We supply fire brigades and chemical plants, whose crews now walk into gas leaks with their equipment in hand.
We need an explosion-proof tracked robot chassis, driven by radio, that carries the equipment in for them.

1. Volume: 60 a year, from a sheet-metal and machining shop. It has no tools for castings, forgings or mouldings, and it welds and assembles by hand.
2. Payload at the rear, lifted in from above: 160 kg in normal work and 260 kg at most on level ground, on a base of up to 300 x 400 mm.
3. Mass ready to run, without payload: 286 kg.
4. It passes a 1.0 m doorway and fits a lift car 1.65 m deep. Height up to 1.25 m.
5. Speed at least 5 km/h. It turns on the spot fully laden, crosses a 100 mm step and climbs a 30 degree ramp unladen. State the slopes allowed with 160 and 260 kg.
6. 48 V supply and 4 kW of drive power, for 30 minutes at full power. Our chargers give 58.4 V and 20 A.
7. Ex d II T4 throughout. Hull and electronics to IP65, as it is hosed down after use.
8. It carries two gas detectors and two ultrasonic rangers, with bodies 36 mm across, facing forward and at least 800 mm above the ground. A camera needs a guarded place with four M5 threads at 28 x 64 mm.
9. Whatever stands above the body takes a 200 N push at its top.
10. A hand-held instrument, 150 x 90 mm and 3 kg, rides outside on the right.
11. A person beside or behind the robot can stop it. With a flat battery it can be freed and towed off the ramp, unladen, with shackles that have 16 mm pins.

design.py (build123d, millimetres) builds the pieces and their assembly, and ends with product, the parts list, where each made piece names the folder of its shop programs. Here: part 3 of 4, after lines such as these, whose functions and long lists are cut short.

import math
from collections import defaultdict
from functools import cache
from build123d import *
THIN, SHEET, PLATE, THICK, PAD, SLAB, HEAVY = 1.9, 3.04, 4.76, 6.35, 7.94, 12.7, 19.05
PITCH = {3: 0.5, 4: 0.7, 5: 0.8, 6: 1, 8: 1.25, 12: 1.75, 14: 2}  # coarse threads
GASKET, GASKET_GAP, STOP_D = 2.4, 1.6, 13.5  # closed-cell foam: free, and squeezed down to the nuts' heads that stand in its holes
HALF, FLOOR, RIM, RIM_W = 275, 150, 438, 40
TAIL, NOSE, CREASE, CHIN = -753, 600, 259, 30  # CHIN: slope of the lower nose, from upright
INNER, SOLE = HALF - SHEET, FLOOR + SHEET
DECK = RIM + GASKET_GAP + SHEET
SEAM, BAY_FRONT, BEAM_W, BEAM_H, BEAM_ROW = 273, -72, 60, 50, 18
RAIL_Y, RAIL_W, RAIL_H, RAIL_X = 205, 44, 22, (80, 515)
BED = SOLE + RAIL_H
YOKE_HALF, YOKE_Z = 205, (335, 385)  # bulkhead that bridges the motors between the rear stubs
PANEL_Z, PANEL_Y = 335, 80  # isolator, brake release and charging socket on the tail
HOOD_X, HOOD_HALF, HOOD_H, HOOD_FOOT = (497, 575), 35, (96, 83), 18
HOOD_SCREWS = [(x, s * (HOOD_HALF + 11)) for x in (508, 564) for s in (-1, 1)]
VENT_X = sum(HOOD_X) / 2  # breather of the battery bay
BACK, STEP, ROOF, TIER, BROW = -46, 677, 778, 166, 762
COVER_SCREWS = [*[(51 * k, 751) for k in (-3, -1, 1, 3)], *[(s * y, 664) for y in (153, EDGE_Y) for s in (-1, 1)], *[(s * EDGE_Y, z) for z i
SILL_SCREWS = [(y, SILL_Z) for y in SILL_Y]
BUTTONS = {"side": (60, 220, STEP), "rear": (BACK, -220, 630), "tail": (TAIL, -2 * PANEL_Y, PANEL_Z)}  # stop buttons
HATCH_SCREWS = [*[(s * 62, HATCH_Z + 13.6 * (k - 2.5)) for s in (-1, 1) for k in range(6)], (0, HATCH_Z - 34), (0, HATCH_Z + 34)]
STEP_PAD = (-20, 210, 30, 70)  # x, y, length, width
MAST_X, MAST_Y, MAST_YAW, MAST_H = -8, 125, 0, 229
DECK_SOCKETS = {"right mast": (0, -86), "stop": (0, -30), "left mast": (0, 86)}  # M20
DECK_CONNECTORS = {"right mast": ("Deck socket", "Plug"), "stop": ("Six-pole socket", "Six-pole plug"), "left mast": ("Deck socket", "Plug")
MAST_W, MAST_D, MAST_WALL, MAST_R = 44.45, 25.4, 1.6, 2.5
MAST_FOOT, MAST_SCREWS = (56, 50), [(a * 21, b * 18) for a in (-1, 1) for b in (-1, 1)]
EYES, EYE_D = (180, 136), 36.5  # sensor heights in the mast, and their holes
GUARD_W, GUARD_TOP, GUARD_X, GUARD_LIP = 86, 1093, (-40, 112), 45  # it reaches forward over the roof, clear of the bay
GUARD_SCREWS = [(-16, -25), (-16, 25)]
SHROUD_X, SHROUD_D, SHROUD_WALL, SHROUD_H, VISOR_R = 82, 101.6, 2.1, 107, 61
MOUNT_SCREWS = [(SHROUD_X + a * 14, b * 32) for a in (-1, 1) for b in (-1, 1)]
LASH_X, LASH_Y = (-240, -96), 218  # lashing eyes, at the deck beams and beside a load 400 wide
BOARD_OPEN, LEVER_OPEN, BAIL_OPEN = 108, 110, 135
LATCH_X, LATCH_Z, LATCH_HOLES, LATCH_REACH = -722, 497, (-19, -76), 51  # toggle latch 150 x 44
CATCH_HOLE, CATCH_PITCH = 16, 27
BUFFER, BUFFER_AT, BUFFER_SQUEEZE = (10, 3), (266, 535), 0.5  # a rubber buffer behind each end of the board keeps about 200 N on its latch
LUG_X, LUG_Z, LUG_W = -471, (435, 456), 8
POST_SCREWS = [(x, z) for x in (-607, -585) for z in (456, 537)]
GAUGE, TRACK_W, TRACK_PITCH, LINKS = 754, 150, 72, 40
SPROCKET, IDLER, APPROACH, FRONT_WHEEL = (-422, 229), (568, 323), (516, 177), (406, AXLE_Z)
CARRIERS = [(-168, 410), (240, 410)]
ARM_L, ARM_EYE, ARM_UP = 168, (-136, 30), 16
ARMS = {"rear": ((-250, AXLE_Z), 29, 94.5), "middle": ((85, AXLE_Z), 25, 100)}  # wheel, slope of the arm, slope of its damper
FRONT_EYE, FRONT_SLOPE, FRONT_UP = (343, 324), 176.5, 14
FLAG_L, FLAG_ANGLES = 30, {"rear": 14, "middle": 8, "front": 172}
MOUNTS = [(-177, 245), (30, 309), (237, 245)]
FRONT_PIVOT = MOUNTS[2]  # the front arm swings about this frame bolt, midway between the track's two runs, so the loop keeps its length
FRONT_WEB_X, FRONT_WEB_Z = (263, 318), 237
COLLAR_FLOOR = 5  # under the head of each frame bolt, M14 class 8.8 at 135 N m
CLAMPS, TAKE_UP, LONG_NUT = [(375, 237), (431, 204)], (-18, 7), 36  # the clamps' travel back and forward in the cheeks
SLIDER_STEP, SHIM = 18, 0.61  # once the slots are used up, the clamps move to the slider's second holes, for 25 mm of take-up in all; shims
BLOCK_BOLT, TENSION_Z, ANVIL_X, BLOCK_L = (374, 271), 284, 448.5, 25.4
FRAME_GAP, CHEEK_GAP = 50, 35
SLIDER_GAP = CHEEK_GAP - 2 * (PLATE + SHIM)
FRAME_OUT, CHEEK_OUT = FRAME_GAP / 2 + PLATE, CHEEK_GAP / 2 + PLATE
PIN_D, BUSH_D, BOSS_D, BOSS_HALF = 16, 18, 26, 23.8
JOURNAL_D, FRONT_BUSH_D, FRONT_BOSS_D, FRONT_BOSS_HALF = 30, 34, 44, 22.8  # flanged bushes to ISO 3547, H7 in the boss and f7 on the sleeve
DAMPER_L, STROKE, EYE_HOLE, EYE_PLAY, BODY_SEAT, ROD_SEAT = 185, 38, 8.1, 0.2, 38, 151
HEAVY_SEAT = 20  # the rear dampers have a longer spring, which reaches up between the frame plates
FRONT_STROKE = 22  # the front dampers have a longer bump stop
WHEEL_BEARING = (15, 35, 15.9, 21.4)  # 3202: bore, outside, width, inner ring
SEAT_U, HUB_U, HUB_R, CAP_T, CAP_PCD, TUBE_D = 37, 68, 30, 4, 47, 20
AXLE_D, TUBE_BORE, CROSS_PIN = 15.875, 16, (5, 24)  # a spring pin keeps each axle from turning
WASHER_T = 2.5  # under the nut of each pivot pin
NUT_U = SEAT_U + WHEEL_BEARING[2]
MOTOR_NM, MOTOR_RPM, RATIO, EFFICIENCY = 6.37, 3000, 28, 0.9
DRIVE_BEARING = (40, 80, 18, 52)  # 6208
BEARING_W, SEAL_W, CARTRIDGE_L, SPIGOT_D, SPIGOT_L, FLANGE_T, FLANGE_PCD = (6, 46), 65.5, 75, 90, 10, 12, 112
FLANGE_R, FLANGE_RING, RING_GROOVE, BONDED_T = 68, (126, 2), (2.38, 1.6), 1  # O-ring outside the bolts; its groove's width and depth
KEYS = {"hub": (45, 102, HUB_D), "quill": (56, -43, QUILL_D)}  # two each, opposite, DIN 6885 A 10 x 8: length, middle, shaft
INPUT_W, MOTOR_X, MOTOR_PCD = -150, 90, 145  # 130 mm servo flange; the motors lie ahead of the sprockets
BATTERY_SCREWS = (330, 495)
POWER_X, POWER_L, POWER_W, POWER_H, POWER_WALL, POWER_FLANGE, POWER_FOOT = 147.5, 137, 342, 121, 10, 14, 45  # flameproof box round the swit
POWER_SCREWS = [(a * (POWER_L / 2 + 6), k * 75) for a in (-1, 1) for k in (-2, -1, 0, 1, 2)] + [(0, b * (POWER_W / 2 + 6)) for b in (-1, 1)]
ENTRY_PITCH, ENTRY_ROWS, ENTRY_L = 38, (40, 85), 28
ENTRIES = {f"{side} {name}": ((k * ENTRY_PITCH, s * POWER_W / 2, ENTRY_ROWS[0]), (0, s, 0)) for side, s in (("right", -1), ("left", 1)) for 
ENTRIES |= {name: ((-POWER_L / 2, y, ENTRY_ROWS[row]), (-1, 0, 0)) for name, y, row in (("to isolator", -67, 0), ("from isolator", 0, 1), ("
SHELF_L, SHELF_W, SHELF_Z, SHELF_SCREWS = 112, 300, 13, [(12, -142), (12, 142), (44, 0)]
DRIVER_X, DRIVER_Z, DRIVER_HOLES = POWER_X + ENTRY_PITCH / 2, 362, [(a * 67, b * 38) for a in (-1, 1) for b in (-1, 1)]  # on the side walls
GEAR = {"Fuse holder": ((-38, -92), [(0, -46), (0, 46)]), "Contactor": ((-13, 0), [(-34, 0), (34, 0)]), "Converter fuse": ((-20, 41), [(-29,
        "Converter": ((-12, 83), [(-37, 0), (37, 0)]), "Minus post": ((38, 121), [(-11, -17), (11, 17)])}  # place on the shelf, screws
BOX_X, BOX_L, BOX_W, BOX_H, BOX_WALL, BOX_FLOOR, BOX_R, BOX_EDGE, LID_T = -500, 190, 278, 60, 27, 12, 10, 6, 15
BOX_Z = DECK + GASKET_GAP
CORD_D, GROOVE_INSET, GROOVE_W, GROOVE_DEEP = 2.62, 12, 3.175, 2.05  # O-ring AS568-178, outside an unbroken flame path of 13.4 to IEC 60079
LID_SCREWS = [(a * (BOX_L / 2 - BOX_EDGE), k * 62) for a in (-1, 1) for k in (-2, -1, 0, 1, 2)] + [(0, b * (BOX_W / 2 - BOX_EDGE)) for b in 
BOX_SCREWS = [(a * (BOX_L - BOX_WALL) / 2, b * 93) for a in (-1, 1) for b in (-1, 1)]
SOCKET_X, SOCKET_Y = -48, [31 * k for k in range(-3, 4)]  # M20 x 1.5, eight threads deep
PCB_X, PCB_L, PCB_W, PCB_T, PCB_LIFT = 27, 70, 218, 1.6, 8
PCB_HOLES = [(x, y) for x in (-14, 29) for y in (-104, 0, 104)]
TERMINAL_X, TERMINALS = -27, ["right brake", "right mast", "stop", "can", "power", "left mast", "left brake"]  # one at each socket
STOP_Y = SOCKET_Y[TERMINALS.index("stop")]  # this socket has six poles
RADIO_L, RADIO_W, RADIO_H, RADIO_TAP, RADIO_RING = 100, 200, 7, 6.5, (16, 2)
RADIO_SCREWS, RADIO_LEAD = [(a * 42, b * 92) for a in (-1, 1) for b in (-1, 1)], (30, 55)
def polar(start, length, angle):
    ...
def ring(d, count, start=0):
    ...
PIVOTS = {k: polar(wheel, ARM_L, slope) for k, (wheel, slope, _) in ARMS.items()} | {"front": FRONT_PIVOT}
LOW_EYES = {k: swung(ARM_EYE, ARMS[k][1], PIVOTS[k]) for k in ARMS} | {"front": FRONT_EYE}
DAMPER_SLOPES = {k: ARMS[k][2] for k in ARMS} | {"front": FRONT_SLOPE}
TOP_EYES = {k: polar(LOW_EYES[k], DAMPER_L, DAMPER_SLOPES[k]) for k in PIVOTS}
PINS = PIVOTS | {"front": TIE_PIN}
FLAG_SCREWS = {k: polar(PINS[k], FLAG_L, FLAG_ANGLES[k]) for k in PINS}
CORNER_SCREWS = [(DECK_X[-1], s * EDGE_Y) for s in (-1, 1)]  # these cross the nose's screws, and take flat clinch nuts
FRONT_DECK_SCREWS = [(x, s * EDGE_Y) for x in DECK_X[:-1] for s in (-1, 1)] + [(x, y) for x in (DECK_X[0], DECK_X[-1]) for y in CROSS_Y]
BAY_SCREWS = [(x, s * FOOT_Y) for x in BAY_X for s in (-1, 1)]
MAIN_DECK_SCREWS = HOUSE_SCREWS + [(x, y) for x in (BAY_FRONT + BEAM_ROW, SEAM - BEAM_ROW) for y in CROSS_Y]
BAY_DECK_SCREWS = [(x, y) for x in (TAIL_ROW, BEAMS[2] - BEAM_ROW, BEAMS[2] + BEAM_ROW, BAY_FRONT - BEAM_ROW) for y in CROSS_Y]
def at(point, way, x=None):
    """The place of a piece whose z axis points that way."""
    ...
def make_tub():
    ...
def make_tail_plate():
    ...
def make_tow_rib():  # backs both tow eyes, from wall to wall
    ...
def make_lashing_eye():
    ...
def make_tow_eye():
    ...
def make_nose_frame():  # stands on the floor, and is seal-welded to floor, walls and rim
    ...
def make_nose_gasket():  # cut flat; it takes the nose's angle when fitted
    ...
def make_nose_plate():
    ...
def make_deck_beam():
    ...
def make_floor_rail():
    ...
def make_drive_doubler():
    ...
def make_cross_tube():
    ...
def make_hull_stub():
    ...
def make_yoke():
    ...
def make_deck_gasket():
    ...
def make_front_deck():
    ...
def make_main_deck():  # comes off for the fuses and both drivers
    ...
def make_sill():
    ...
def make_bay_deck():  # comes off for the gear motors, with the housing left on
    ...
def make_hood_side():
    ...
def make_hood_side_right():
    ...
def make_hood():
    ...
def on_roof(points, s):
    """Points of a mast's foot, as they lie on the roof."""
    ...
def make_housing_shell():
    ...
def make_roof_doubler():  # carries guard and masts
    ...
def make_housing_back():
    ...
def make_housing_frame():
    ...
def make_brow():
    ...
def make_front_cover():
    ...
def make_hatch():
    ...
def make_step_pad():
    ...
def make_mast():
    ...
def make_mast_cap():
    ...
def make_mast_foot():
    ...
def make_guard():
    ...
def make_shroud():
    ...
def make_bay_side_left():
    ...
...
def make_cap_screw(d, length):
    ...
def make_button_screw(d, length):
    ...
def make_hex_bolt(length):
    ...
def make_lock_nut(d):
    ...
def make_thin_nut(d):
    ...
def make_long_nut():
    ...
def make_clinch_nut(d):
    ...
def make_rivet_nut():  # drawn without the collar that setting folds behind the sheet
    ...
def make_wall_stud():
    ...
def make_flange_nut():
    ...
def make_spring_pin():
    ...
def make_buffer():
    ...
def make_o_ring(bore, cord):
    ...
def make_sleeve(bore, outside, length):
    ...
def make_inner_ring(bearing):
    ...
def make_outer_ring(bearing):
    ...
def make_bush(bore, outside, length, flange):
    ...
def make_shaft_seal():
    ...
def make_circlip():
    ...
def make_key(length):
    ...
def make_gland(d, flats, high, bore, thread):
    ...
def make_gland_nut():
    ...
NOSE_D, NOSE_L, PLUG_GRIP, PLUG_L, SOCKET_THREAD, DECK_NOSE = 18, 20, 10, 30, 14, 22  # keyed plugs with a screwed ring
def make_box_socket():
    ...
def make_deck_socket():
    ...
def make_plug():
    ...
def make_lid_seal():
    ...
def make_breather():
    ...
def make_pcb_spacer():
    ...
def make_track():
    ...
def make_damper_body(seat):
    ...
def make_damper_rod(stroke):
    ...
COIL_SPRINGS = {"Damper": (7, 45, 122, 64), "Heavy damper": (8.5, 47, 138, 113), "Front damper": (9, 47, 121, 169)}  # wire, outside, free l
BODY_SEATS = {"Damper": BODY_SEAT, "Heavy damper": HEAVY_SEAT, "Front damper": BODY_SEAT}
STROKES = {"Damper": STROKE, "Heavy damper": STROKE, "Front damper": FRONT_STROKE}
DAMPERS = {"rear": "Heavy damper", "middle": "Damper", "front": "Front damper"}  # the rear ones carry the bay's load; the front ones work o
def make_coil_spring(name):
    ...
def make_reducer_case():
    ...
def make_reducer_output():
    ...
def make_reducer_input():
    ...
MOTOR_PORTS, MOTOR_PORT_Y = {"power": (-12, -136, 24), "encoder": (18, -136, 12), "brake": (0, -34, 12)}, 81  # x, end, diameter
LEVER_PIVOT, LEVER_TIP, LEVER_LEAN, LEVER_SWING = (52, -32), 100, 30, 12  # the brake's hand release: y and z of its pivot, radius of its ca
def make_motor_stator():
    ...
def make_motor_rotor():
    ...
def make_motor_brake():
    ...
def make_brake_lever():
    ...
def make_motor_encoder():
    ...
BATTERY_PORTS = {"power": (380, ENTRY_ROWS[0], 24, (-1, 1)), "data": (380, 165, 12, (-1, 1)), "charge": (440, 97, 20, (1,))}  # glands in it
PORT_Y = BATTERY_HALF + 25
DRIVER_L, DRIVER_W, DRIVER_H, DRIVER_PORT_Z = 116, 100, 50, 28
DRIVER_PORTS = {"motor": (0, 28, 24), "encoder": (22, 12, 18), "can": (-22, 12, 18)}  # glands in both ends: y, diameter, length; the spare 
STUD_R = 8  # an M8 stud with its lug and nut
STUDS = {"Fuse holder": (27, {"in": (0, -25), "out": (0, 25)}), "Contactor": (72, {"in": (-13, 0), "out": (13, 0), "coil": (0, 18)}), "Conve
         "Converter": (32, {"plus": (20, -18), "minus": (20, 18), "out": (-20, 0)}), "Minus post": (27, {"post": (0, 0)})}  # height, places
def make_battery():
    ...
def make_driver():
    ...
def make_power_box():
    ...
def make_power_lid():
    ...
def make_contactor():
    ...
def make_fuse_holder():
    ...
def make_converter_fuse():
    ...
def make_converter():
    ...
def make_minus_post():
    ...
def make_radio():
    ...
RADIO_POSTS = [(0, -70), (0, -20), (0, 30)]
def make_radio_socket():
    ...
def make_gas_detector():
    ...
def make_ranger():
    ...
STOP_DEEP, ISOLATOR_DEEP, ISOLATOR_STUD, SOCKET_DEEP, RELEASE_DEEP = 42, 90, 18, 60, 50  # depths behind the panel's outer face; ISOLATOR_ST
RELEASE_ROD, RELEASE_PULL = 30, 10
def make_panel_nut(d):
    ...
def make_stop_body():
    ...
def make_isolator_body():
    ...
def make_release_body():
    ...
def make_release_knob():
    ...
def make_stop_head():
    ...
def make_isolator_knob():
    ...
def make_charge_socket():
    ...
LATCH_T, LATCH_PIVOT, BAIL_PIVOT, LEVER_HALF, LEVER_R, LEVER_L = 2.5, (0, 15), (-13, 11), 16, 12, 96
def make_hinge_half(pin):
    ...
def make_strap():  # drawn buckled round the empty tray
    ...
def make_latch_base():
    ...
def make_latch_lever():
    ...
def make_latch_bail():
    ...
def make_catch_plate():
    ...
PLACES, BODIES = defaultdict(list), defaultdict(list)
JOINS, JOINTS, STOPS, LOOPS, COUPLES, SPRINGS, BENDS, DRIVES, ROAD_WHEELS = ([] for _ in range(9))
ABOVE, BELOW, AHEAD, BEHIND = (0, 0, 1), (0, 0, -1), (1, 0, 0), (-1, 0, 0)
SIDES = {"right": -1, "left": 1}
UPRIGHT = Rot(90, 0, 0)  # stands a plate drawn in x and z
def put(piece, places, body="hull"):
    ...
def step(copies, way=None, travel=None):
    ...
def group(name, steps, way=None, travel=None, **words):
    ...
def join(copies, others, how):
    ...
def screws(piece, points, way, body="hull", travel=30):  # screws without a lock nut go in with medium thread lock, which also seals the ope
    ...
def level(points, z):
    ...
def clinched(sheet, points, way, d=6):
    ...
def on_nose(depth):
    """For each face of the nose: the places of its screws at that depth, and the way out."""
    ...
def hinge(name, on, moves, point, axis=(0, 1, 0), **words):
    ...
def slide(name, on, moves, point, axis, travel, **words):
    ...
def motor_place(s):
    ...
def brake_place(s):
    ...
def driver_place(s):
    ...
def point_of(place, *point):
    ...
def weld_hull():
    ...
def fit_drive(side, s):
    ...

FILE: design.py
def fit_track_unit(side, s):
    middle, out, inward = s * GAUGE / 2, (0, s, 0), (0, -s, 0)
    track, outer_halves = put("Track", Pos(0, middle, 0) * UPRIGHT), []

    def spot(p, u=0):
        return (p[0], middle + s * u, p[1])

    def across(p, u=0, way=1):
        return at(spot(p, u), (0, s * way, 0))

    def pair(piece, gap, body, place=Pos(), t=PLATE):
        return put(piece, [Pos(0, middle + s * k * (gap + t) / 2, 0) * UPRIGHT * place for k in (-1, 1)], body)

    def through(bolt, nut, p, u, body):
        return [screws(bolt, [spot(p, u)], out, body, 75), screws(nut, [spot(p, -u)], inward, body, 15)]

    def bushed(boss, p, body, piece="Pivot bush", half=BOSS_HALF):
        bushes = put(piece, [across(p, k * half, k) for k in (-1, 1)], body)
        join(bushes, boss, "press")  # wrapped bushes are oversize as sold, and drawn at the bore's size
        return [step(bushes[:1], inward, 20), step(bushes[1:], out, 20)]

    def welded(first, bosses, second):
        join(bosses, [first, second], "weld")  # TIG, round each boss
        return [step([first]), step(bosses, out, 50), step([second], out, 30)]

    def wheels(name, piece, p, tube, body):
        up = 1 if p[1] > SPROCKET[1] else -1
        steps = [step(put("Axle", across(p), body), out, 110), screws("Spring pin", [spot((p[0], p[1] + up * CROSS_PIN[1] / 2))], (0, 0, up), body, 40)]
        join(steps[1]["put"], [tube], "press")  # it is oversize as sold, and drawn at the hole's size
        for k, half, later in ((-1, "inner", steps), (1, "outer", outer_halves)):
            way, place, turning = (0, s * k, 0), across(p, 0, k), f"{side} {name} {half}"
            rim = put(piece, place, turning)
            rings = put("Wheel bearing inner ring", place * Pos(0, 0, SEAT_U), body) + put("Wheel bearing outer ring", place * Pos(0, 0, SEAT_U), turning)
            join(rings[1:], rim, "press")
            later += group(turning, [step(rim), step(rings, way, 35)], way, 55)
            later += [screws("Axle nut", [spot(p, k * NUT_U)], way, body, 25), step(put("Hub cap", place, turning), way, 20)]
            later.append(screws("Cap screw", [point_of(place, *q, HUB_U + CAP_T) for q in ring(CAP_PCD, 6)], way, turning, 15))
            hinge(turning, body, turning, spot(p))
            if (name, half) == ("middle wheel", "outer"):
                ROAD_WHEELS.append([turning, *rim])
            COUPLES.append({"follows": turning, "drive": f"{side} drive", "between": rim + [track[0].replace("Track", "Sprocket")], "belt": track[0]})
        return steps

    plates, carriers = pair("Frame plate", FRAME_GAP, "hull"), put("Roller tube", map(across, CARRIERS))
    join(carriers, plates[:1], "weld")
    steps = [step(plates[:1]), step(carriers + put("Frame spacer", map(across, MOUNTS[:2])) + put("Pivot sleeve", across(FRONT_PIVOT)), out, 30)]

    arm, slider, screw = f"{side} front arm", f"{side} slider", f"{side} tension screw"
    cheeks, boss, web = pair("Front cheek", CHEEK_GAP, arm), put("Front boss", across(FRONT_PIVOT), arm), put("Front web", Pos(0, middle, FRONT_WEB_Z), arm)
    block = put("Tension block", Pos(*spot(BLOCK_BOLT)) * UPRIGHT, arm)
    bolt = put("Tension screw", at(spot((ANVIL_X - 7.5, TENSION_Z)), AHEAD), screw)
    lock = put("Tension nut", at(spot((BLOCK_BOLT[0] + BLOCK_L / 2, TENSION_Z)), AHEAD), arm)
    slides = pair("Slider plate", SLIDER_GAP, slider)
    anvil = put("Anvil", at(spot((ANVIL_X, TENSION_Z)), AHEAD), slider)
    front = welded(cheeks[0], boss + web, cheeks[1]) + bushed(boss, FRONT_PIVOT, arm, "Front bush", FRONT_BOSS_HALF)
    front += group(f"{side} tensioner", [step(block), step(lock, AHEAD, 40), step(bolt, AHEAD, 110)], AHEAD, 120)
    front += [screws("Block screw", [spot(BLOCK_BOLT, k * CHEEK_OUT)], (0, s * k, 0), arm) for k in (-1, 1)]
    tubes = put("Slider tube", map(across, (IDLER, APPROACH, FRONT_WHEEL)), slider)
    spacers, shims = put("Clamp spacer", map(across, CLAMPS), slider), pair("Clamp shim", SLIDER_GAP + 2 * PLATE, slider, t=SHIM)
    front += group(slider, welded(slides[0], tubes + anvil, slides[1]) + [step(spacers, BEHIND, 110)], AHEAD, 120) + [step(shims, AHEAD, 240)]
    for p in CLAMPS:
        front += through("Clamp bolt", "Lock nut", p, CHEEK_OUT, slider)
    clamp_bolt = front[-2]["put"]
    steps += group(arm, front, out, 80)  # onto its sleeve, before the outer plate
    turns = [int(travel / PITCH[12] * 360) for travel in TAKE_UP]
    JOINTS.append({"name": screw, "type": "screw", "on": arm, "moves": screw, "at": spot((ANVIL_X, TENSION_Z)), "axis": AHEAD, "pitch": PITCH[12], "range": turns, "after": {f"{side} tension": TAKE_UP[1]}, "holds_by": lock + block})
    slide(f"{side} tension", arm, slider, spot(CLAMPS[0]), AHEAD, TAKE_UP, after={screw: turns[0]}, holds_by=clamp_bolt + cheeks[1:])

    for name, kind in DAMPERS.items():
        way = polar((0, 0), 1, DAMPER_SLOPES[name] + 180)
        place = at(spot(TOP_EYES[name]), (way[0], 0, way[1]), (way[1], 0, -way[0]))
        barrel, rod, arm = f"{side} {name} damper", f"{side} {name} damper rod", f"{side} {name} arm"
        damper = put(f"{kind} body", place, barrel) + put(f"{kind} rod", place, rod) + put(f"{kind} spring", place * Pos(0, 0, BODY_SEATS[kind]), barrel)
        steps.append(step(damper) | {"path": [(-40, 0, 0), (0, s * 65, 0)]} if name == "front" else step(damper, out, 65))  # the front one's eye slides in between the cheeks
        axis, most = ((0, -1, 0), FRONT_UP) if name == "front" else ((0, 1, 0), ARM_UP)
        hinge(arm, "hull", arm, spot(PIVOTS[name]), axis, range=[0, most], holds_by="load")
        hinge(barrel, "hull", barrel, spot(TOP_EYES[name]))
        slide(rod, barrel, rod, spot(LOW_EYES[name]), (-way[0], 0, -way[1]), (0, STROKES[kind]))
        LOOPS.append({"between": [rod, arm], "at": spot(LOW_EYES[name]), "axis": (0, 1, 0)})
        SPRINGS.append({"copy": damper[2], "from": [barrel, point_of(place, 0, 0, BODY_SEATS[kind])], "to": [rod, point_of(place, 0, 0, ROD_SEAT)]})
        STOPS.extend({"joint": arm, "at": end, "between": damper[:2]} for end in (0, most))
    steps.append(step(plates[1:], out, 30))
    for eye in TOP_EYES.values():
        steps += through("Top eye bolt", "Lock nut", eye, FRAME_OUT, "hull")

    arm_tubes = {}
    for name, (wheel_at, slope, damper_slope) in ARMS.items():
        arm, down, place = f"{side} {name} arm", polar((0, 0), 1, damper_slope + 180), Location(PIVOTS[name], slope)
        cheeks, web = pair("Arm cheek", CHEEK_GAP, arm, place), put("Arm web", Pos(0, middle, 0) * UPRIGHT * place * UPRIGHT, arm)
        boss, arm_tubes[name] = put("Pivot boss", across(PIVOTS[name]), arm), put("Arm tube", across(wheel_at), arm)
        steps += group(arm, welded(cheeks[0], boss + arm_tubes[name] + web, cheeks[1]) + bushed(boss, PIVOTS[name], arm), (down[0], 0, down[1]), 70)

    for name, pivot in PINS.items():
        way = polar((0, 0), 1, FLAG_ANGLES[name])
        pin, flag = put("Pivot pin", across(pivot)), put("Pin flag", at(spot(pivot, FRAME_OUT), out, (way[0], 0, way[1])))
        join(pin, flag, "weld")  # plug weld
        steps += group(f"{side} {name} pin", [step(pin), step(flag, out, 10)], out, 90)
        steps += [screws("Flag screw", [spot(FLAG_SCREWS[name], FRAME_OUT + SHEET)], out), screws("Pivot washer", [spot(pivot, -FRAME_OUT)], inward), screws("Axle nut", [spot(pivot, -FRAME_OUT - WASHER_T)], inward)]
        steps += through("Low eye bolt", "Lock nut", LOW_EYES[name], CHEEK_OUT, f"{side} {name} arm")

    for name in ARMS:
        steps += wheels(f"{name} wheel", "Road wheel", ARMS[name][0], *arm_tubes[name], f"{side} {name} arm")
    steps += wheels("front wheel", "Road wheel", FRONT_WHEEL, tubes[2], slider) + wheels("approach roller", "Roller", APPROACH, tubes[1], slider) + wheels("idler", "Idler", IDLER, tubes[0], slider)
    for name, p, tube in zip(("rear carrier", "front carrier"), CARRIERS, carriers):
        steps += wheels(name, "Roller", p, tube, "hull")

    steps = group(f"{side} suspension", steps, out, 80)
    steps += [step(put("Bolt collar", [across(p, FRAME_OUT) for p in MOUNTS]), out, 15), screws("Frame bolt", [spot(p, FRAME_OUT + COLLAR_FLOOR) for p in MOUNTS], out, travel=100)]
    # With the slider back and the outer wheel halves off, the endless track is hooked over the sprocket and swung in against the inner halves
    return steps + [{"put": track, "in_place": "wound"}] + outer_halves


def fit_electrics():
    isolator, release, socket = (at((TAIL, y, PANEL_Z), BEHIND) for y in (-PANEL_Y, 0, PANEL_Y))
    switch, knob = put("Isolator body", isolator), put("Isolator knob", isolator, "isolator knob")
    handle = put("Release body", release) + put("Release knob", release, "release knob")
    steps = [step(switch, AHEAD, 50), step(put("Isolator nut", isolator), BEHIND, 20), step(knob, BEHIND, 20)]
    steps += [step(handle, BEHIND, 60), step(put("Release nut", release * Pos(0, 0, -SHEET - 5)), AHEAD, 50)]
    steps += [step(put("Charging socket", socket), BEHIND, 70), step(put("Socket nut", socket * Pos(0, 0, -SHEET - 5)), AHEAD, 60)]
    stop = at(BUTTONS["tail"], BEHIND)
    button = put("Stop body", stop) + put("Stop head", stop, "tail stop head")
    steps += [step(button, BEHIND, 50), step(put("Stop nut", stop * Pos(0, 0, -SHEET - 5)), AHEAD, 50)]
    slide("tail stop button", "hull", "tail stop head", BUTTONS["tail"], AHEAD, (0, 5), holds_by=button)
    hinge("isolator", "hull", "isolator knob", tuple(isolator.position), AHEAD, range=[0, 90], holds_by=switch + knob)
    slide("brake release", "hull", "release knob", tuple(release.position), BEHIND, (0, RELEASE_PULL), holds_by=handle)

    for s in SIDES.values():  # on thermal paste
        steps.append(step(put("Motor driver", driver_place(s))) | {"path": [(0, -s * 45, 0), (-15, 0, 0), (0, 0, 200)]})
        steps.append(screws("Driver nut", [point_of(driver_place(s), *p, 5) for p in DRIVER_HOLES], (0, -s, 0), travel=60))

    def in_box(points, z):
        return [(POWER_X + x, y, BED + z) for x, y in points]

    box, top = Pos(POWER_X, 0, BED), SHELF_Z + PLATE
    shelf = [step(put("Switch shelf", box * Pos(0, 0, SHELF_Z)))] + [step(put(name, box * Pos(*p, top)), ABOVE, 20) for name, (p, _) in GEAR.items()]
    shelf.append(screws("Gear screw", in_box(GEAR_SCREWS, top + 4), ABOVE))
    fitted = [step(put("Power box", box)), *group("switchgear", shelf, ABOVE, 130), screws("Shelf screw", in_box(SHELF_SCREWS, top), ABOVE, travel=130)]
    for way in ((0, -1, 0), (0, 1, 0), BEHIND):
        fitted.append(screws("Box gland", [point_of(box, *p) for p, facing in ENTRIES.values() if facing == way], way))
    steps += group("power box", fitted, ABOVE, 300)
    steps.append(screws("Rail screw", in_box([(a * POWER_FOOT, b * RAIL_Y) for a in (-1, 1) for b in (-1, 1)], POWER_WALL), ABOVE))
    steps += [step(put("Battery", Pos(0, 0, BED)), ABOVE, 300), screws("Shelf screw", [(x, s * RAIL_Y, BED + 4) for x in BATTERY_SCREWS for s in (-1, 1)], ABOVE)]
    return steps + [step(put("Power lid", box * Pos(0, 0, POWER_H)), ABOVE, 160), screws("Power lid screw", in_box(POWER_SCREWS, POWER_H + POWER_FLANGE), ABOVE)]


def build_control_box():  # wired, tested and shut on the bench
    def on_box(points, z, x=0):
        return [(BOX_X + x + a, b, BOX_Z + z) for a, b in points]

    def place(z, x=0):
        return Pos(BOX_X + x, 0, BOX_Z + z)

    board_z, lid_top = BOX_FLOOR + PCB_LIFT, BOX_H + LID_T
    radio_top = lid_top + RADIO_H
    steps = [step(put("Control box", place(0))), *[screws("Six-pole box socket" if y == STOP_Y else "Box socket", on_box([(SOCKET_X, y)], 0), BELOW) for y in SOCKET_Y]]
    steps += [screws("Board spacer", on_box(PCB_HOLES, BOX_FLOOR, PCB_X), ABOVE, travel=70), step(put("Controller board", place(board_z, PCB_X)), ABOVE, 70)]
    steps.append(screws("Board screw", on_box(PCB_HOLES, board_z + PCB_T, PCB_X), ABOVE, travel=70))
    radio = put("Radio receiver", place(lid_top)) + put("Radio socket", [Pos(*p) for p in on_box(RADIO_POSTS, radio_top)])
    lid = [step(put("Box lid", place(BOX_H))), screws("Radio seal", on_box([RADIO_LEAD], lid_top + RING_GROOVE[1] - RADIO_RING[1] / 2), ABOVE), step(radio, ABOVE, 20), screws("Radio screw", on_box(RADIO_SCREWS, radio_top), ABOVE)]
    steps.append(step(put("Lid seal", place(BOX_H - GROOVE_DEEP)), ABOVE, 20))
    return steps + group("box lid", lid, ABOVE, 20) + [screws("Lid screw", on_box(LID_SCREWS, lid_top), ABOVE)]  # the radio's lead is plugged in before the lid goes down


def close_hull():  # each deck is plugged in while it is held over the hull
    under = RIM + GASKET_GAP

    def stuck(fitted, onto):  # self-adhesive
        join(fitted["put"], onto, "glue")
        return fitted

    steps = [stuck(step(put("Nose gasket", Pos()), AHEAD, 20), ["Nose frame-1"]), step(put("Nose plate", Pos()), AHEAD, 20), *[screws("Deck screw", *face) for face in on_nose(0)]]
    steps.append(stuck(step(put("Deck gasket", Pos(0, 0, RIM)), ABOVE, 20), ["Tub-1"]))
    front = put("Front deck", Pos(0, 0, under))
    deck = [step(front), clinched(front, level(HOOD_SCREWS, under), BELOW, 5), screws("Breather", [(VENT_X, 0, DECK)], ABOVE), screws("Breather nut", [(VENT_X, 0, under)], BELOW)]
    deck.append(stuck(screws("Gasket stop", level(CORNER_SCREWS, under), BELOW), front))
    steps += group("front deck", deck, ABOVE, 20) + [screws("Deck screw", level(FRONT_DECK_SCREWS, DECK), ABOVE), screws("Cover screw", level(CORNER_SCREWS, DECK), ABOVE)]
    hood = put("Hood", Pos(0, 0, DECK))
    sides = put("Hood side", Pos(VENT_X, HOOD_HALF - THIN, DECK)) + put("Hood side right", Pos(VENT_X, THIN - HOOD_HALF, DECK))
    join(sides, hood, "weld")
    steps += group("hood", [step(hood), step(sides, BELOW, 100)], ABOVE, 20) + [screws("Small screw", level(HOOD_SCREWS, DECK + THIN), ABOVE)]

    main, sills = put("Main deck", Pos(0, 0, under)), put("Sill", [Location(Plane.YZ.offset(x)) for x in (BACK + THIN, SEAM - THIN - SHEET - THICK)])
    join(sills, main, "weld")
    sockets = [screws(DECK_CONNECTORS[name][0], [(*p, DECK)], ABOVE) for name, p in DECK_SOCKETS.items()]
    deck = [step(main), step(sills, ABOVE, 20), *sockets, screws("Gland nut", level(DECK_SOCKETS.values(), under), BELOW)]
    deck += [screws(DECK_CONNECTORS[name][1], [(*p, DECK - DECK_NOSE)], BELOW) for name, p in DECK_SOCKETS.items()]
    steps += group("main deck", deck, ABOVE, 70) + [screws("Deck screw", level(MAIN_DECK_SCREWS, DECK), ABOVE)]

    bay, feet = put("Bay deck", Pos(0, 0, under)), [(BOX_X + x, y) for x, y in BOX_SCREWS]
    eyes = put("Lashing eye", [Pos(x, s * LASH_Y, DECK) * UPRIGHT for x in LASH_X for s in (-1, 1)])
    join(eyes, bay, "weld")
    deck = [step(bay), step(eyes, ABOVE, 20), stuck(screws("Gasket stop", level(feet, DECK), ABOVE), bay), stuck(step(put("Box gasket", Pos(BOX_X, 0, DECK)), ABOVE, 20), bay)]
    deck += [*group("control box", build_control_box(), ABOVE, 30), screws("Box screw", level(feet, under), BELOW), *[screws("Six-pole plug" if y == STOP_Y else "Plug", [(BOX_X + SOCKET_X, y, BOX_Z - NOSE_L)], BELOW) for y in SOCKET_Y]]
    return steps + group("bay deck", deck, ABOVE, 70) + [screws("Deck screw", level(BAY_DECK_SCREWS, DECK), ABOVE)]


def fit_housing():
    def facing(x):
        return Location(Plane.YZ.offset(x))

    shell = put("Housing shell", Pos())
    back, frame, brow = put("Housing back", facing(BACK)), put("Housing frame", facing(SEAM - THIN - SHEET)), put("Brow", facing(SEAM - THIN))
    pads = put("Step pad", [Pos(STEP_PAD[0], s * STEP_PAD[1], STEP) for s in (-1, 1)])
    doubler = put("Roof doubler", Pos(0, 0, ROOF - THIN - THICK))
    join(back + frame + brow + pads + doubler, shell, "weld")  # TIG, ground flush outside
    steps = [step(shell), step(doubler, BEHIND, 90), step(back, BEHIND, 20)]
    steps += group("housing frame", [step(frame), clinched(frame, [(SEAM - THIN - SHEET, y, z) for y, z in COVER_SCREWS], BEHIND)], AHEAD, 20) + [step(brow, AHEAD, 20), step(pads, ABOVE, 20)]
    for side, s in SIDES.items():
        place = Pos(MAST_X, s * MAST_Y, ROOF) * Rot(0, 0, s * MAST_YAW)
        ahead = (*polar((0, 0), 1, s * MAST_YAW), 0)
        foot, mast, cap = put("Mast foot", place), put("Mast", place * Pos(0, 0, PAD)), put("Mast cap", place * Pos(0, 0, PAD + MAST_H))
        join(foot + cap, mast, "weld")
        sensors = [put(piece, at((place * Pos(MAST_D / 2, 0, PAD + z)).position, ahead, ABOVE))[0] for piece, z in zip(("Gas detector", "Ultrasonic ranger"), EYES)]
        behind = (-ahead[0], -ahead[1], 0)
        held = step(put("Small screw", [at((place * Pos(-MAST_D / 2, 0, PAD + z)).position, behind, ABOVE) for z in EYES]), behind, 20)
        steps += group(f"{side} mast", [step(foot), step(mast, ABOVE, 10), step(cap, ABOVE, 10), step(sensors, ahead, 30), held], ABOVE, 20)
        steps += [screws("Mast screw", level(on_roof(MAST_SCREWS, s), ROOF - THIN - THICK), BELOW), screws("Mast gland", level(on_roof([(0, 0)], s), ROOF - THIN), BELOW)]
    guard, shroud = put("Guard", Pos()), put("Shroud", Pos(SHROUD_X, 0, GUARD_TOP - PLATE - SHROUD_H))
    join(shroud, guard, "weld")
    steps += group("guard", [step(guard), step(shroud, AHEAD, 120), screws("Mount screw", level(MOUNT_SCREWS, ROOF + PLATE), ABOVE)], ABOVE, 60)
    steps.append(step(screws("Guard screw", level(GUARD_SCREWS, ROOF + PLATE), ABOVE)["put"]) | {"path": [(0, 0, 70), (180, 0, 0)]})  # in over the guard's front lip
    for name, way, inward in (("side", ABOVE, BELOW), ("rear", BEHIND, AHEAD)):
        place = at(BUTTONS[name], way)
        button = put("Stop body", place) + put("Stop head", place, f"{name} stop head")
        steps += [step(button, way, 50), step(put("Stop nut", place * Pos(0, 0, -THIN - 5)), inward, 50)]
        slide(f"{name} stop button", "hull", f"{name} stop head", BUTTONS[name], inward, (0, 5), holds_by=button)
    steps = group("housing", steps, ABOVE, 40) + [screws("Short screw", [(BACK, y, z) for y, z in SILL_SCREWS], BEHIND)]
    plugs = [put(DECK_CONNECTORS[name][1], Pos(*p, DECK + NOSE_L))[0] for name, p in DECK_SOCKETS.items()]
    steps.append(step(plugs) | {"path": [(0, 0, 40), (330, 0, 0)]})  # in through the open front
    cover = put("Front cover", facing(SEAM - THIN))
    steps += group("front cover", [step(cover), clinched(cover, [(SEAM - THIN, y, z) for y, z in HATCH_SCREWS], BEHIND, 3)], path=[(4, 0, 0), (0, 0, 340)])
    steps += [screws(piece, [(SEAM, y, z) for y, z in points], AHEAD, travel=14) for piece, points in (("Short screw", COVER_SCREWS), ("Cover screw", SILL_SCREWS))]
    return steps + [step(put("Hatch", facing(SEAM)), AHEAD, 20), screws("Hatch screw", [(SEAM + PLATE, y, z) for y, z in HATCH_SCREWS], AHEAD)]


def fit_bay():
    walls = put("Bay side right", Pos()) + put("Bay side left", Pos())
    steps = []
    for wall, (side, s) in zip(walls, SIDES.items()):
        holes = [(LATCH_X - x, LATCH_Z) for x in LATCH_HOLES] + (POST_SCREWS if s < 0 else [])
        seat = TAIL + BUFFER[1] - BUFFER_SQUEEZE
        ends = put("Bay end", [at((x, 0, 0), (s, 0, 0), (0, s, 0)) for x in (seat + SHEET / 2, BAY_FRONT - SHEET / 2)])
        lug, buffer = put("Side lug", Pos(LUG_X, s * (HALF + SHEET / 2), 0) * UPRIGHT), put("Buffer", at((seat, s * BUFFER_AT[0], BUFFER_AT[1]), AHEAD))
        join(ends + lug, [wall], "weld")
        join(buffer, ends[:1], "glue")
        BENDS.append(buffer + [f"Tailboard end-{1 if s < 0 else 2}"])
        fitted = [step([wall]), clinched([wall], [(x, s * INNER, z) for x, z in holes], (0, -s, 0)), step(ends, (0, -s, 0), 50), step(lug, (0, s, 0), 10), step(buffer, BEHIND, 10)]
        steps += group(f"{side} bay side", fitted, ABOVE, 30)
    steps.append(screws("Foot screw", level(BAY_SCREWS, DECK + SHEET), ABOVE, travel=35))
    STOPS.append({"joint": "tailboard", "at": 0, "between": ["Tailboard end-1", walls[0]]})
    for side, s in SIDES.items():
        out, lever, bail = (0, s, 0), f"{side} latch", f"{side} bail"
        place = at((LATCH_X, s * HALF, LATCH_Z), out, BEHIND)
        parts = put("Latch base", place) + put("Latch lever", place, lever) + put("Latch bail", place, bail)
        catch = put("Catch plate", place * Pos(LATCH_REACH, 0, 0), "tailboard")
        steps += [step(catch, out, 30), screws("Latch screw", [(place * Pos(LATCH_REACH + CATCH_HOLE, k * CATCH_PITCH / 2, LATCH_T)).position for k in (-1, 1)], out, "tailboard")]
        steps += [step(parts) | {"path": [(-4, 0, 0), (0, s * 30, 0)]}, screws("Latch screw", [(place * Pos(x, 0, LATCH_T)).position for x in LATCH_HOLES], out, travel=12)]  # driven with the lever open
        hinge(lever, "hull", lever, tuple((place * Pos(LATCH_PIVOT[0], 0, LATCH_PIVOT[1])).position), (0, 0, s), range=[0, LEVER_OPEN], after={bail: BAIL_OPEN}, holds_by=[parts[2], *catch])
        hinge(bail, lever, bail, tuple((place * Pos(BAIL_PIVOT[0], 0, BAIL_PIVOT[1])).position), (0, 0, -s), range=[0, BAIL_OPEN], holds_by="hand")
    post, tray = put("Post", Pos()), put("Tray", Pos())
    join(tray, post, "weld")
    steps += group("post", [step(post), step(tray, ABOVE, 20)], (0, -1, 0), 20) + [screws("Short screw", [(x, -HALF - SHEET, z) for x, z in POST_SCREWS], (0, -1, 0))]
    return steps + [{"put": put("Strap", Pos()), "in_place": "wound"}]


def cable(d, finish, *corners, ends=("hull", "hull")):
    """A cable of diameter d along straight runs, bent at 3.2 d."""
    points, radius = [Vector(p) for p in corners], 3.2 * d
    ways = [(b - a).normalized() for a, b in zip(points, points[1:])]
    through = []
    for p, before, after in zip(points[1:], ways, ways[1:]):
        half = math.radians(before.get_angle(after)) / 2
        reach, middle = radius * math.tan(half), (after - before).normalized() * radius * (1 / math.cos(half) - 1)
        through += [("hull", p - before * reach, before), ("hull", p + middle, (before + after).normalized()), ("hull", p + after * reach, after)]
    through = [(ends[0], points[0], ways[0]), *through, (ends[1], points[-1], ways[-1])]
    return {"d": d, "finish": finish, "through": [[body, tuple(p), tuple(way)] for body, p, way in through]}


def harness():  # the runs are tied to beams and cross tubes, with a loop under each deck and lid; ties and loops aren't drawn
    RED, BLACK, GREY, ORANGE = "red rubber", "black rubber", "grey rubber", "orange rubber"
    low, high = (BED + z for z in ENTRY_ROWS)
    loft, window, wall = 366, YOKE_Z[0] - 11, 252  # heights of the runs under the beams and through the yoke; y of the battery's leads
    box_x = BOX_X + SOCKET_X

    def off(p, x=0, y=0, z=0):
        return (p[0] + x, p[1] + y, p[2] + z)

    def raised(p, z):
        return (p[0], p[1], z)

    def stud(name, which):
        (x, y), (tall, studs) = GEAR[name][0], STUDS[name]
        return (POWER_X + x + studs[which][0], y + studs[which][1], BED + SHELF_Z + PLATE + tall)

    def lug(name, which, z, x=0, y=0):
        return raised(off(stud(name, which), STUD_R * x, STUD_R * y), z)

    def entry(name):
        return off(ENTRIES[name][0], POWER_X, 0, BED)

    def driver(s, port, end):
        y, _, length = DRIVER_PORTS[port]
        return (DRIVER_X + end * (DRIVER_L / 2 + length), s * (INNER - DRIVER_PORT_Z), DRIVER_Z + y)

    def feed(s, name):
        """From an entry of the power box up into the driver above it."""
        foot = (entry(name)[0], s * (INNER - DRIVER_PORT_Z), low)
        return [foot, raised(foot, DRIVER_Z - DRIVER_W / 2 - ENTRY_L)]

    def motor(s, port):
        x, z, _ = MOTOR_PORTS[port]
        return point_of(motor_place(s), x, MOTOR_PORT_Y, z)

    def battery(s, port, y):
        x, z = BATTERY_PORTS[port][:2]
        return [(x, s * PORT_Y, BED + z), (x, s * y, BED + z)]

    def plug(name, z, aside=0):
        """From a plug under the control box down to height z."""
        y = SOCKET_Y[TERMINALS.index(name)] + aside
        return [(box_x, y, BOX_Z - NOSE_L - PLUG_L), (box_x, y, z)]

    def forward(name, y, aside=0):
        """From the control box forward through the yoke, at y."""
        start = plug(name, loft, aside)
        return [*start, (-330, start[0][1], loft), (-240, y, window), (-140, y, window)]

    isolator = [(TAIL + ISOLATOR_DEEP, -PANEL_Y + k * ISOLATOR_STUD, PANEL_Z) for k in (-1, 1)]
    socket, fused, control = (TAIL + SOCKET_DEEP, PANEL_Y, PANEL_Z), entry("to isolator"), entry("control")
    minus, coil, supply = stud("Minus post", "post"), stud("Contactor", "coil"), stud("Converter", "out")
    charge, can = battery(1, "charge", 259), driver(1, "can", -1)
    cables = [
        cable(11.5, RED, *battery(-1, "power", wall), (entry("right battery")[0], -wall, low), lug("Fuse holder", "in", low, y=-1)),
        cable(11.5, RED, lug("Fuse holder", "out", low, -1), (10, fused[1], low), (-70, -25, low), (-440, -25, low), off(isolator[0], 60), isolator[0]),
        cable(11.5, RED, isolator[1], off(isolator[1], 60), (-470, 0, high), lug("Contactor", "in", high, -1)),
        cable(11.5, BLACK, *battery(1, "power", wall), (entry("left battery")[0], wall, low), (entry("left battery")[0], minus[1], low), lug("Minus post", "post", low, -1)),
        cable(4, RED, lug("Contactor", "in", high, y=1), raised(stud("Converter fuse", "in"), high), stud("Converter fuse", "in")),
        cable(4, RED, stud("Converter fuse", "out"), raised(stud("Converter fuse", "out"), high - 15), raised(stud("Converter", "plus"), high - 15), stud("Converter", "plus")),
        cable(4, BLACK, stud("Converter", "minus"), raised(stud("Converter", "minus"), high - 17), raised(minus, high - 17), minus),
        cable(10, ORANGE, *charge, off(charge[1], -460), (-130, 185, 315), (-540, 185, 315), off(socket, 50), socket),
        cable(5, GREY, *forward("can", 0), (-80, 0, can[2]), (62, 0, can[2]), (62, can[1], can[2]), can),
        cable(5, GREY, (BOX_X + RADIO_LEAD[0], RADIO_LEAD[1], BOX_Z + BOX_FLOOR + PCB_LIFT + PCB_T), (BOX_X + RADIO_LEAD[0], RADIO_LEAD[1], BOX_Z + BOX_H)),
    ]
    for aside, tail in ((2.7, [off(control, 20, 2.7), raised(supply, high), supply]), (-2.7, [(coil[0], control[1] - 2.7, high), lug("Contactor", "coil", high, y=1)])):
        start = plug("power", high, aside)
        cables.append(cable(5, GREY, *start, (-80, start[0][1], high), off(control, -60, aside), *tail))
    for y in SOCKET_Y:  # each socket's potted leads, to its plug on the board
        board = (BOX_X + PCB_X + TERMINAL_X - 4, y, BOX_Z + BOX_FLOOR + PCB_LIFT + PCB_T + 4)
        cables.append(cable(4, GREY, (box_x, y, BOX_Z + SOCKET_THREAD), (box_x, y, board[2] + 14), board))
    for name, (x, y) in DECK_SOCKETS.items():
        cables.append(cable(6, GREY, *forward(name, y / 2, 2.8 if name == "stop" else 0), (-60, y, loft), (x, y, loft), (x, y, DECK - DECK_NOSE - PLUG_L)))

    for side, s in SIDES.items():
        cables.append(cable(10, RED, lug("Contactor", "out", high, y=s), (POWER_X, s * 116, high), (POWER_X, s * 138, low), *feed(s, f"{side} plus")))
        cables.append(cable(10, BLACK, lug("Minus post", "post", low, y=s), *feed(s, f"{side} minus")))
        cables.append(cable(5, GREY, driver(s, "can", 1), *battery(s, "data", INNER - DRIVER_PORT_Z)[::-1]))
        for d, port, end in ((16, "motor", motor(s, "power")), (6, "encoder", motor(s, "encoder"))):
            cables.append(cable(d, ORANGE if d > 6 else GREY, driver(s, port, -1), (30, *driver(s, port, -1)[1:]), off(end, 80), end))
        brake, tip = motor(s, "brake"), point_of(brake_place(s), 0, LEVER_TIP, LEVER_PIVOT[1] + 4)
        cables.append(cable(5, GREY, *plug(f"{side} brake", loft), off(brake, -80), brake))
        knob = (TAIL + RELEASE_ROD, s * 2.5, PANEL_Z)
        cables.append(cable(5, BLACK, knob, (-560, *knob[1:]), (-420, *tip[1:]), tip, ends=("release knob", f"{side} brake lever")))  # Bowden cable
        x, y = DECK_SOCKETS[f"{side} mast"]
        for across, down in ((1, [(13, EYES[0]), (13.5, EYES[1] - 25), (2.5, 40)]), (-1, [(0, EYES[1] - 11), (0, 70), (2.5, 40)])):
            mast = [(*on_roof([(0, s * across * u)], s)[0], ROOF + PAD + z) for u, z in down]
            foot = (x, y + s * across * 2.5, DECK + NOSE_L + PLUG_L)
            cables.append(cable(4, GREY, *mast, raised(mast[-1], ROOF - 60), off(foot, z=40), foot))
    start = (*DECK_SOCKETS["stop"], DECK + NOSE_L + PLUG_L)
    rear, top, last = off(BUTTONS["rear"], STOP_DEEP), off(BUTTONS["side"], z=-STOP_DEEP), off(BUTTONS["tail"], STOP_DEEP)
    cables.append(cable(5, GREY, *plug("stop", loft, -2.8), (-640, last[1], loft), off(last, 50), last))
    cables.append(cable(5, GREY, off(start, y=-2.7), off(start, y=-2.7, z=60), off(rear, 50, z=-70), off(rear, 50), rear))
    return cables + [cable(5, GREY, off(start, y=2.7), off(start, y=2.7, z=50), off(top, z=-50), top)]


if __name__ == "__main__":
    order = weld_hull()
    for name, s in SIDES.items():
        order += fit_drive(name, s)
    order += fit_electrics()
    for name, s in SIDES.items():
        order += fit_track_unit(name, s)
    order += close_hull() + fit_housing() + fit_bay()

    def copies(piece, shape):
        return [place * shape for place in PLACES[piece]]

    assembly = Compound(children=[
        *copies("Tub", make_tub()),  # Tub
        *copies("Floor rail", make_floor_rail()),  # Floor rail
        *copies("Drive doubler", make_drive_doubler()),  # Drive doubler
        *copies("Cross tube", make_cross_tube()),  # Cross tube
        *copies("Yoke", make_yoke()),  # Yoke
        *copies("Hull stub", make_hull_stub()),  # Hull stub
        *copies("Tail plate", make_tail_plate()),  # Tail plate
        *copies("Tow eye", make_tow_eye()),  # Tow eye
        *copies("Tow rib", make_tow_rib()),  # Tow rib
        *copies("Nose frame", make_nose_frame()),  # Nose frame
        *copies("Deck beam", make_deck_beam()),  # Deck beam
        *copies("Nose gasket", make_nose_gasket()),  # Nose gasket
        *copies("Nose plate", make_nose_plate()),  # Nose plate
        *copies("Deck gasket", make_deck_gasket()),  # Deck gasket
        *copies("Front deck", make_front_deck()),  # Front deck
        *copies("Main deck", make_main_deck()),  # Main deck
        *copies("Sill", make_sill()),  # Sill
        *copies("Bay deck", make_bay_deck()),  # Bay deck
        *copies("Lashing eye", make_lashing_eye()),  # Lashing eye
        *copies("Hood", make_hood()),  # Hood
        *copies("Hood side", make_hood_side()),  # Hood side
        *copies("Hood side right", make_hood_side_right()),  # Hood side right
        *copies("Housing shell", make_housing_shell()),  # Housing shell
        *copies("Roof doubler", make_roof_doubler()),  # Roof doubler
        *copies("Housing back", make_housing_back()),  # Housing back
        *copies("Housing frame", make_housing_frame()),  # Housing frame
        *copies("Brow", make_brow()),  # Brow
        *copies("Step pad", make_step_pad()),  # Step pad
        *copies("Front cover", make_front_cover()),  # Front cover
        *copies("Hatch", make_hatch()),  # Hatch
        *copies("Mast", make_mast()),  # Mast
        *copies("Mast cap", make_mast_cap()),  # Mast cap
        *copies("Mast foot", make_mast_foot()),  # Mast foot
        *copies("Guard", make_guard()),  # Guard
        *copies("Shroud", make_shroud()),  # Shroud
        *copies("Bay side right", make_bay_side_right()),  # Bay side right
        *copies("Bay side left", make_bay_side_left()),  # Bay side left
        *copies("Bay end", make_bay_end()),  # Bay end
        *copies("Side lug", make_side_lug()),  # Side lug
        *copies("Tailboard", make_tailboard()),  # Tailboard
        *copies("Tailboard rib", make_tailboard_rib()),  # Tailboard rib
        *copies("Tailboard end", make_tailboard_end()),  # Tailboard end
        *copies("Post", make_post()),  # Post
        *copies("Tray", make_tray()),  # Tray
        *copies("Strap", make_strap()),  # Strap
        *copies("Frame plate", make_frame_plate()),  # Frame plate
        *copies("Frame spacer", make_frame_spacer()),  # Frame spacer
        *copies("Bolt collar", make_bolt_collar()),  # Bolt collar
        *copies("Roller tube", make_roller_tube()),  # Roller tube
        *copies("Arm cheek", make_arm_cheek()),  # Arm cheek
        *copies("Arm web", make_arm_web()),  # Arm web
        *copies("Arm tube", make_arm_tube()),  # Arm tube
        *copies("Pivot boss", make_pivot_boss()),  # Pivot boss
        *copies("Pivot pin", make_pivot_pin()),  # Pivot pin
        *copies("Pin flag", make_pin_flag()),  # Pin flag
        *copies("Front cheek", make_front_cheek()),  # Front cheek
        *copies("Front web", make_front_web()),  # Front web
        *copies("Front boss", make_front_boss()),  # Front boss
        *copies("Pivot sleeve", make_pivot_sleeve()),  # Pivot sleeve
        *copies("Slider plate", make_slider_plate()),  # Slider plate
        *copies("Slider tube", make_slider_tube()),  # Slider tube
        *copies("Anvil", make_anvil()),  # Anvil
        *copies("Tension block", make_tension_block()),  # Tension block
        *copies("Clamp spacer", make_clamp_spacer()),  # Clamp spacer
        *copies("Clamp shim", make_clamp_shim()),  # Clamp shim
        *copies("Axle", make_axle()),  # Axle
        *copies("Road wheel", make_road_wheel()),  # Road wheel
        *copies("Roller", make_roller()),  # Roller
        *copies("Idler", make_idler()),  # Idler
        *copies("Hub cap", make_hub_cap()),  # Hub cap
        *copies("Drive shaft", make_drive_shaft()),  # Drive shaft
        *copies("Cartridge", make_cartridge()),  # Cartridge
        *copies("Bearing spacer", make_bearing_spacer()),  # Bearing spacer
        *copies("Sprocket", make_sprocket()),  # Sprocket
        *copies("Sprocket hub", make_sprocket_hub()),  # Sprocket hub
        *copies("End washer", make_end_washer()),  # End washer
        *copies("Switch shelf", make_switch_shelf()),  # Switch shelf
        *copies("Control box", make_control_box()),  # Control box
        *copies("Box lid", make_box_lid()),  # Box lid
        *copies("Box gasket", make_box_gasket()),  # Box gasket
        *copies("Controller board", make_controller_board()),  # Controller board
        *copies("Lid seal", make_lid_seal()),  # Lid seal
        *copies("Gland nut", make_gland_nut()),  # Gland nut
        *copies("Track", make_track()),  # Track
        *copies("Damper body", make_damper_body(BODY_SEAT)),  # Damper body
        *copies("Damper rod", make_damper_rod(STROKE)),  # Damper rod
        *copies("Damper spring", make_coil_spring("Damper")),  # Damper spring
        *copies("Heavy damper body", make_damper_body(HEAVY_SEAT)),  # Heavy damper body
        *copies("Heavy damper rod", make_damper_rod(STROKE)),  # Heavy damper rod
        *copies("Heavy damper spring", make_coil_spring("Heavy damper")),  # Heavy damper spring
        *copies("Front damper body", make_damper_body(BODY_SEAT)),  # Front damper body
        *copies("Front damper rod", make_damper_rod(FRONT_STROKE)),  # Front damper rod
        *copies("Front damper spring", make_coil_spring("Front damper")),  # Front damper spring
        *copies("Shaft seal", make_shaft_seal()),  # Shaft seal
        *copies("Circlip", make_circlip()),  # Circlip
        *copies("Reducer case", make_reducer_case()),  # Reducer case
        *copies("Reducer output", make_reducer_output()),  # Reducer output
        *copies("Reducer input", make_reducer_input()),  # Reducer input
        *copies("Motor stator", make_motor_stator()),  # Motor stator
        *copies("Motor rotor", make_motor_rotor()),  # Motor rotor
        *copies("Motor brake", make_motor_brake()),  # Motor brake
        *copies("Brake lever", make_brake_lever()),  # Brake lever
        *copies("Motor encoder", make_motor_encoder()),  # Motor encoder
        *copies("Battery", make_battery()),  # Battery
        *copies("Power box", make_power_box()),  # Power box
        *copies("Power lid", make_power_lid()),  # Power lid
        *copies("Minus post", make_minus_post()),  # Minus post
        *copies("Contactor", make_contactor()),  # Contactor
        *copies("Fuse holder", make_fuse_holder()),  # Fuse holder
        *copies("Converter fuse", make_converter_fuse()),  # Converter fuse
        *copies("Converter", make_converter()),  # Converter
        *copies("Radio socket", make_radio_socket()),  # Radio socket
        *copies("Gas detector", make_gas_detector()),  # Gas detector
        *copies("Stop head", make_stop_head()),  # Stop head
        *copies("Isolator knob", make_isolator_knob()),  # Isolator knob
        *copies("Breather", make_breather()),  # Breather
        *copies("Latch base", make_latch_base()),  # Latch base
        *copies("Latch lever", make_latch_lever()),  # Latch lever
        *copies("Latch bail", make_latch_bail()),  # Latch bail
        *copies("Catch plate", make_catch_plate()),  # Catch plate
        *copies("Buffer", make_buffer()),  # Buffer
        *copies("Motor driver", make_driver()),  # Motor driver
        *copies("Radio receiver", make_radio()),  # Radio receiver
        *copies("Ultrasonic ranger", make_ranger()),  # Ultrasonic ranger
        *copies("Stop body", make_stop_body()),  # Stop body
        *copies("Stop nut", make_panel_nut(22)),  # Stop nut
        *copies("Isolator body", make_isolator_body()),  # Isolator body
        *copies("Isolator nut", make_panel_nut(30)),  # Isolator nut
        *copies("Charging socket", make_charge_socket()),  # Charging socket
        *copies("Socket nut", make_panel_nut(30)),  # Socket nut
        *copies("Release body", make_release_body()),  # Release body
        *copies("Release knob", make_release_knob()),  # Release knob
        *copies("Release nut", make_panel_nut(22)),  # Release nut
        *copies("Box socket", make_box_socket()),  # Box socket
        *copies("Six-pole box socket", make_box_socket()),  # Six-pole box socket
        *copies("Deck socket", make_deck_socket()),  # Deck socket
        *copies("Plug", make_plug()),  # Plug
        *copies("Six-pole socket", make_deck_socket()),  # Six-pole socket
        *copies("Six-pole plug", make_plug()),  # Six-pole plug
        *copies("Box gland", make_gland(20, 27, ENTRY_L, 12, 12)),  # Box gland
        *copies("Mast gland", make_gland(20, 24, 24, 13, 7)),  # Mast gland
        *copies("Board spacer", make_pcb_spacer()),  # Board spacer
        *copies("Hinge pin half", make_hinge_half(True)),  # Hinge pin half
        *copies("Hinge barrel half", make_hinge_half(False)),  # Hinge barrel half
        *copies("Wheel bearing inner ring", make_inner_ring(WHEEL_BEARING)),  # Wheel bearing inner ring
        *copies("Wheel bearing outer ring", make_outer_ring(WHEEL_BEARING)),  # Wheel bearing outer ring
        *copies("Drive bearing inner ring", make_inner_ring(DRIVE_BEARING)),  # Drive bearing inner ring
        *copies("Drive bearing outer ring", make_outer_ring(DRIVE_BEARING)),  # Drive bearing outer ring
        *copies("Tension nut", make_long_nut()),  # Tension nut
        *copies("Bonded seal", make_sleeve(8.7, 14, BONDED_T)),  # Bonded seal
        *copies("Pivot bush", make_bush(PIN_D, BUSH_D, 12, 24)),  # Pivot bush
        *copies("Front bush", make_bush(JOURNAL_D, FRONT_BUSH_D, 16, 42)),  # Front bush
        *copies("Hub key", make_key(KEYS["hub"][0])),  # Hub key
        *copies("Quill key", make_key(KEYS["quill"][0])),  # Quill key
        *copies("Cover screw", make_cap_screw(6, 12)),  # Cover screw
        *copies("Deck screw", make_cap_screw(6, 20)),  # Deck screw
        *copies("Short screw", make_cap_screw(6, 10)),  # Short screw
        *copies("Guard screw", make_cap_screw(6, 14)),  # Guard screw
        *copies("Mast screw", make_cap_screw(5, 16)),  # Mast screw
        *copies("Foot screw", make_cap_screw(6, 25)),  # Foot screw
        *copies("Small screw", make_cap_screw(5, 8)),  # Small screw
        *copies("Hatch screw", make_cap_screw(3, 8)),  # Hatch screw
        *copies("Mount screw", make_cap_screw(5, 6)),  # Mount screw
        *copies("Latch screw", make_button_screw(6, 10)),  # Latch screw
        *copies("Cap screw", make_button_screw(4, 12)),  # Cap screw
        *copies("Axle nut", make_lock_nut(12)),  # Axle nut
        *copies("Spring pin", make_spring_pin()),  # Spring pin
        *copies("Pivot washer", make_sleeve(13, 24, WASHER_T)),  # Pivot washer
        *copies("Frame bolt", make_cap_screw(14, 90)),  # Frame bolt
        *copies("Flag screw", make_cap_screw(6, 8)),  # Flag screw
        *copies("Top eye bolt", make_cap_screw(8, 70)),  # Top eye bolt
        *copies("Low eye bolt", make_button_screw(8, 55)),  # Low eye bolt
        *copies("Lock nut", make_lock_nut(8)),  # Lock nut
        *copies("Clamp bolt", make_cap_screw(8, 55)),  # Clamp bolt
        *copies("Block screw", make_cap_screw(8, 16)),  # Block screw
        *copies("Tension screw", make_hex_bolt(100)),  # Tension screw
        *copies("Breather nut", make_thin_nut(12)),  # Breather nut
        *copies("Sprocket screw", make_cap_screw(8, 30)),  # Sprocket screw
        *copies("End bolt", make_hex_bolt(25)),  # End bolt
        *copies("Cartridge screw", make_cap_screw(8, 35)),  # Cartridge screw
        *copies("Motor screw", make_cap_screw(8, 25)),  # Motor screw
        *copies("Gear screw", make_cap_screw(4, 10)),  # Gear screw
        *copies("Shelf screw", make_cap_screw(6, 12)),  # Shelf screw
        *copies("Rail screw", make_cap_screw(6, 20)),  # Rail screw
        *copies("Power lid screw", make_cap_screw(6, 25)),  # Power lid screw
        *copies("Wall stud", make_wall_stud()),  # Wall stud
        *copies("Driver nut", make_flange_nut()),  # Driver nut
        *copies("Rivet nut", make_rivet_nut()),  # Rivet nut
        *copies("Lid screw", make_button_screw(5, 25)),  # Lid screw
        *copies("Box screw", make_cap_screw(5, 12)),  # Box screw
        *copies("Radio screw", make_button_screw(4, 12)),  # Radio screw
        *copies("Board screw", make_cap_screw(3, 6)),  # Board screw
        *copies("Clinch nut M6", make_clinch_nut(6)),  # Clinch nut M6
        *copies("Clinch nut M5", make_clinch_nut(5)),  # Clinch nut M5
        *copies("Clinch nut M3", make_clinch_nut(3)),  # Clinch nut M3
        *copies("Gasket stop", make_sleeve(6.4, 12, GASKET_GAP)),  # Gasket stop
        *copies("Flange seal", make_o_ring(*FLANGE_RING)),  # Flange seal
        *copies("Radio seal", make_o_ring(*RADIO_RING)),  # Radio seal
    ])

    YELLOW, ZINC, BLACK = "#f2a900 paint", "zinc steel", "black paint"
    S235, S355, ALU = "mild steel S235", "structural steel S355", "aluminium 6061-T6"

    def made(material, finish, *names):
        return {name: {"folder": name.lower().replace(" ", "_"), "material": material, "finish": finish} for name in names}

    def bought(name, material, finish, grams, **words):
        return {"bought": name, "material": material, "finish": finish, "grams": grams} | words

    def thread(male, d, pitch, start, end):
        return {"male": male, "d": d, "pitch": pitch, "from": tuple(start), "to": tuple(end)}

    def driven(right, left):
        return {"right drive": right, "left drive": left}

    def lifted(**arms):
        return {f"{side} {arm} arm": angle for side in SIDES for arm, angle in arms.items()}

    def damper(kind, spring_grams):
        free, rate = COIL_SPRINGS[kind][2:]
        name = f"coil-over shock absorber {DAMPER_L} x {STROKES[kind]}, spring {rate} N/mm, {free} free, {rate * (free - ROD_SEAT + BODY_SEATS[kind])} N preload"
        return {f"{kind} {part}": bought(name, material, BLACK, grams) for part, material, grams in (("body", "steel", 330), ("rod", "steel", 260), ("spring", "spring steel", spring_grams))}

    MOTOR = "flameproof Ex d brushless servo motor 48 V 2000 W 3000 rpm, 130 flange, with 16 N m 24 V spring brake, its hand release and 1024 pulse encoder"
    REDUCER = f"right-angle planetary reducer 120, {RATIO}:1, 260 N m rated, 480 peak, hollow output 32"
    STOP = "flameproof Ex d emergency stop button with potted leads, 22 mm hole, 40 mm head, 2 NC 6 A, IP66"
    ISOLATOR = "flameproof Ex d battery isolator switch 48 V 250 A with two barrier glands, 30 mm panel hole, IP66"
    SOCKET = "flameproof Ex d charging socket 58.4 V 20 A with pilot contact and screw cap, 30 mm panel hole, IP66"
    RELEASE = "spring-return T-handle for two Bowden cables, 22 mm panel hole, IP65"
    POWER_BOX = "flameproof Ex d enclosure of cast aluminium, 165 x 370 x 135, with nine M20 entries"
    RADIO = "encapsulated Ex mb remote control radio receiver 24 V with CAN, flameproof bushing, stub aerial and three sockets"
    LATCH, HINGE = "drop-side toggle latch with safety catch, 150 long, 2500 N", "two-part weld-on pin hinge, 12 round, 60 long"
    WHEEL_BEARINGS, DRIVE_BEARINGS = "double-row ball bearing 3202-2RS, 15 x 35 x 15.9", "deep-groove ball bearing 6208-2RS, 40 x 80 x 18"
    PANEL_MALE = {d: [thread(True, d, 1.5, (0, 0, -13), (0, 0, -0.5))] for d in (22, 30)}
    PANEL_FEMALE = {d: [thread(False, d, 1.5, (0, 0, 0), (0, 0, 5))] for d in (22, 30)}
    NOSE_THREAD = thread(True, NOSE_D, 1, (0, 0, NOSE_L), (0, 0, NOSE_L - PLUG_GRIP - 2))
    DECK_THREADS = [thread(True, 20, 1.5, (0, 0, 0), (0, 0, -10)), NOSE_THREAD, thread(True, NOSE_D, 1, (0, 0, -DECK_NOSE), (0, 0, -10))]
    PLUG_THREADS = [thread(False, NOSE_D, 1, (0, 0, 0), (0, 0, -PLUG_GRIP))]
    SENSOR_THREAD = [thread(False, 5, 0.8, (0, 0, MAST_WALL - MAST_D), (0, 0, MAST_WALL - MAST_D + 9))]
    REDUCER_THREADS = [thread(False, 8, 1.25, (*p, 0), (*p, -16)) for p in ring(FLANGE_PCD, 6)]
    REDUCER_THREADS += [thread(False, 8, 1.25, (MOTOR_X, y, INPUT_W + z), (MOTOR_X - 16, y, INPUT_W + z)) for y, z in ring(MOTOR_PCD, 4, 45)]
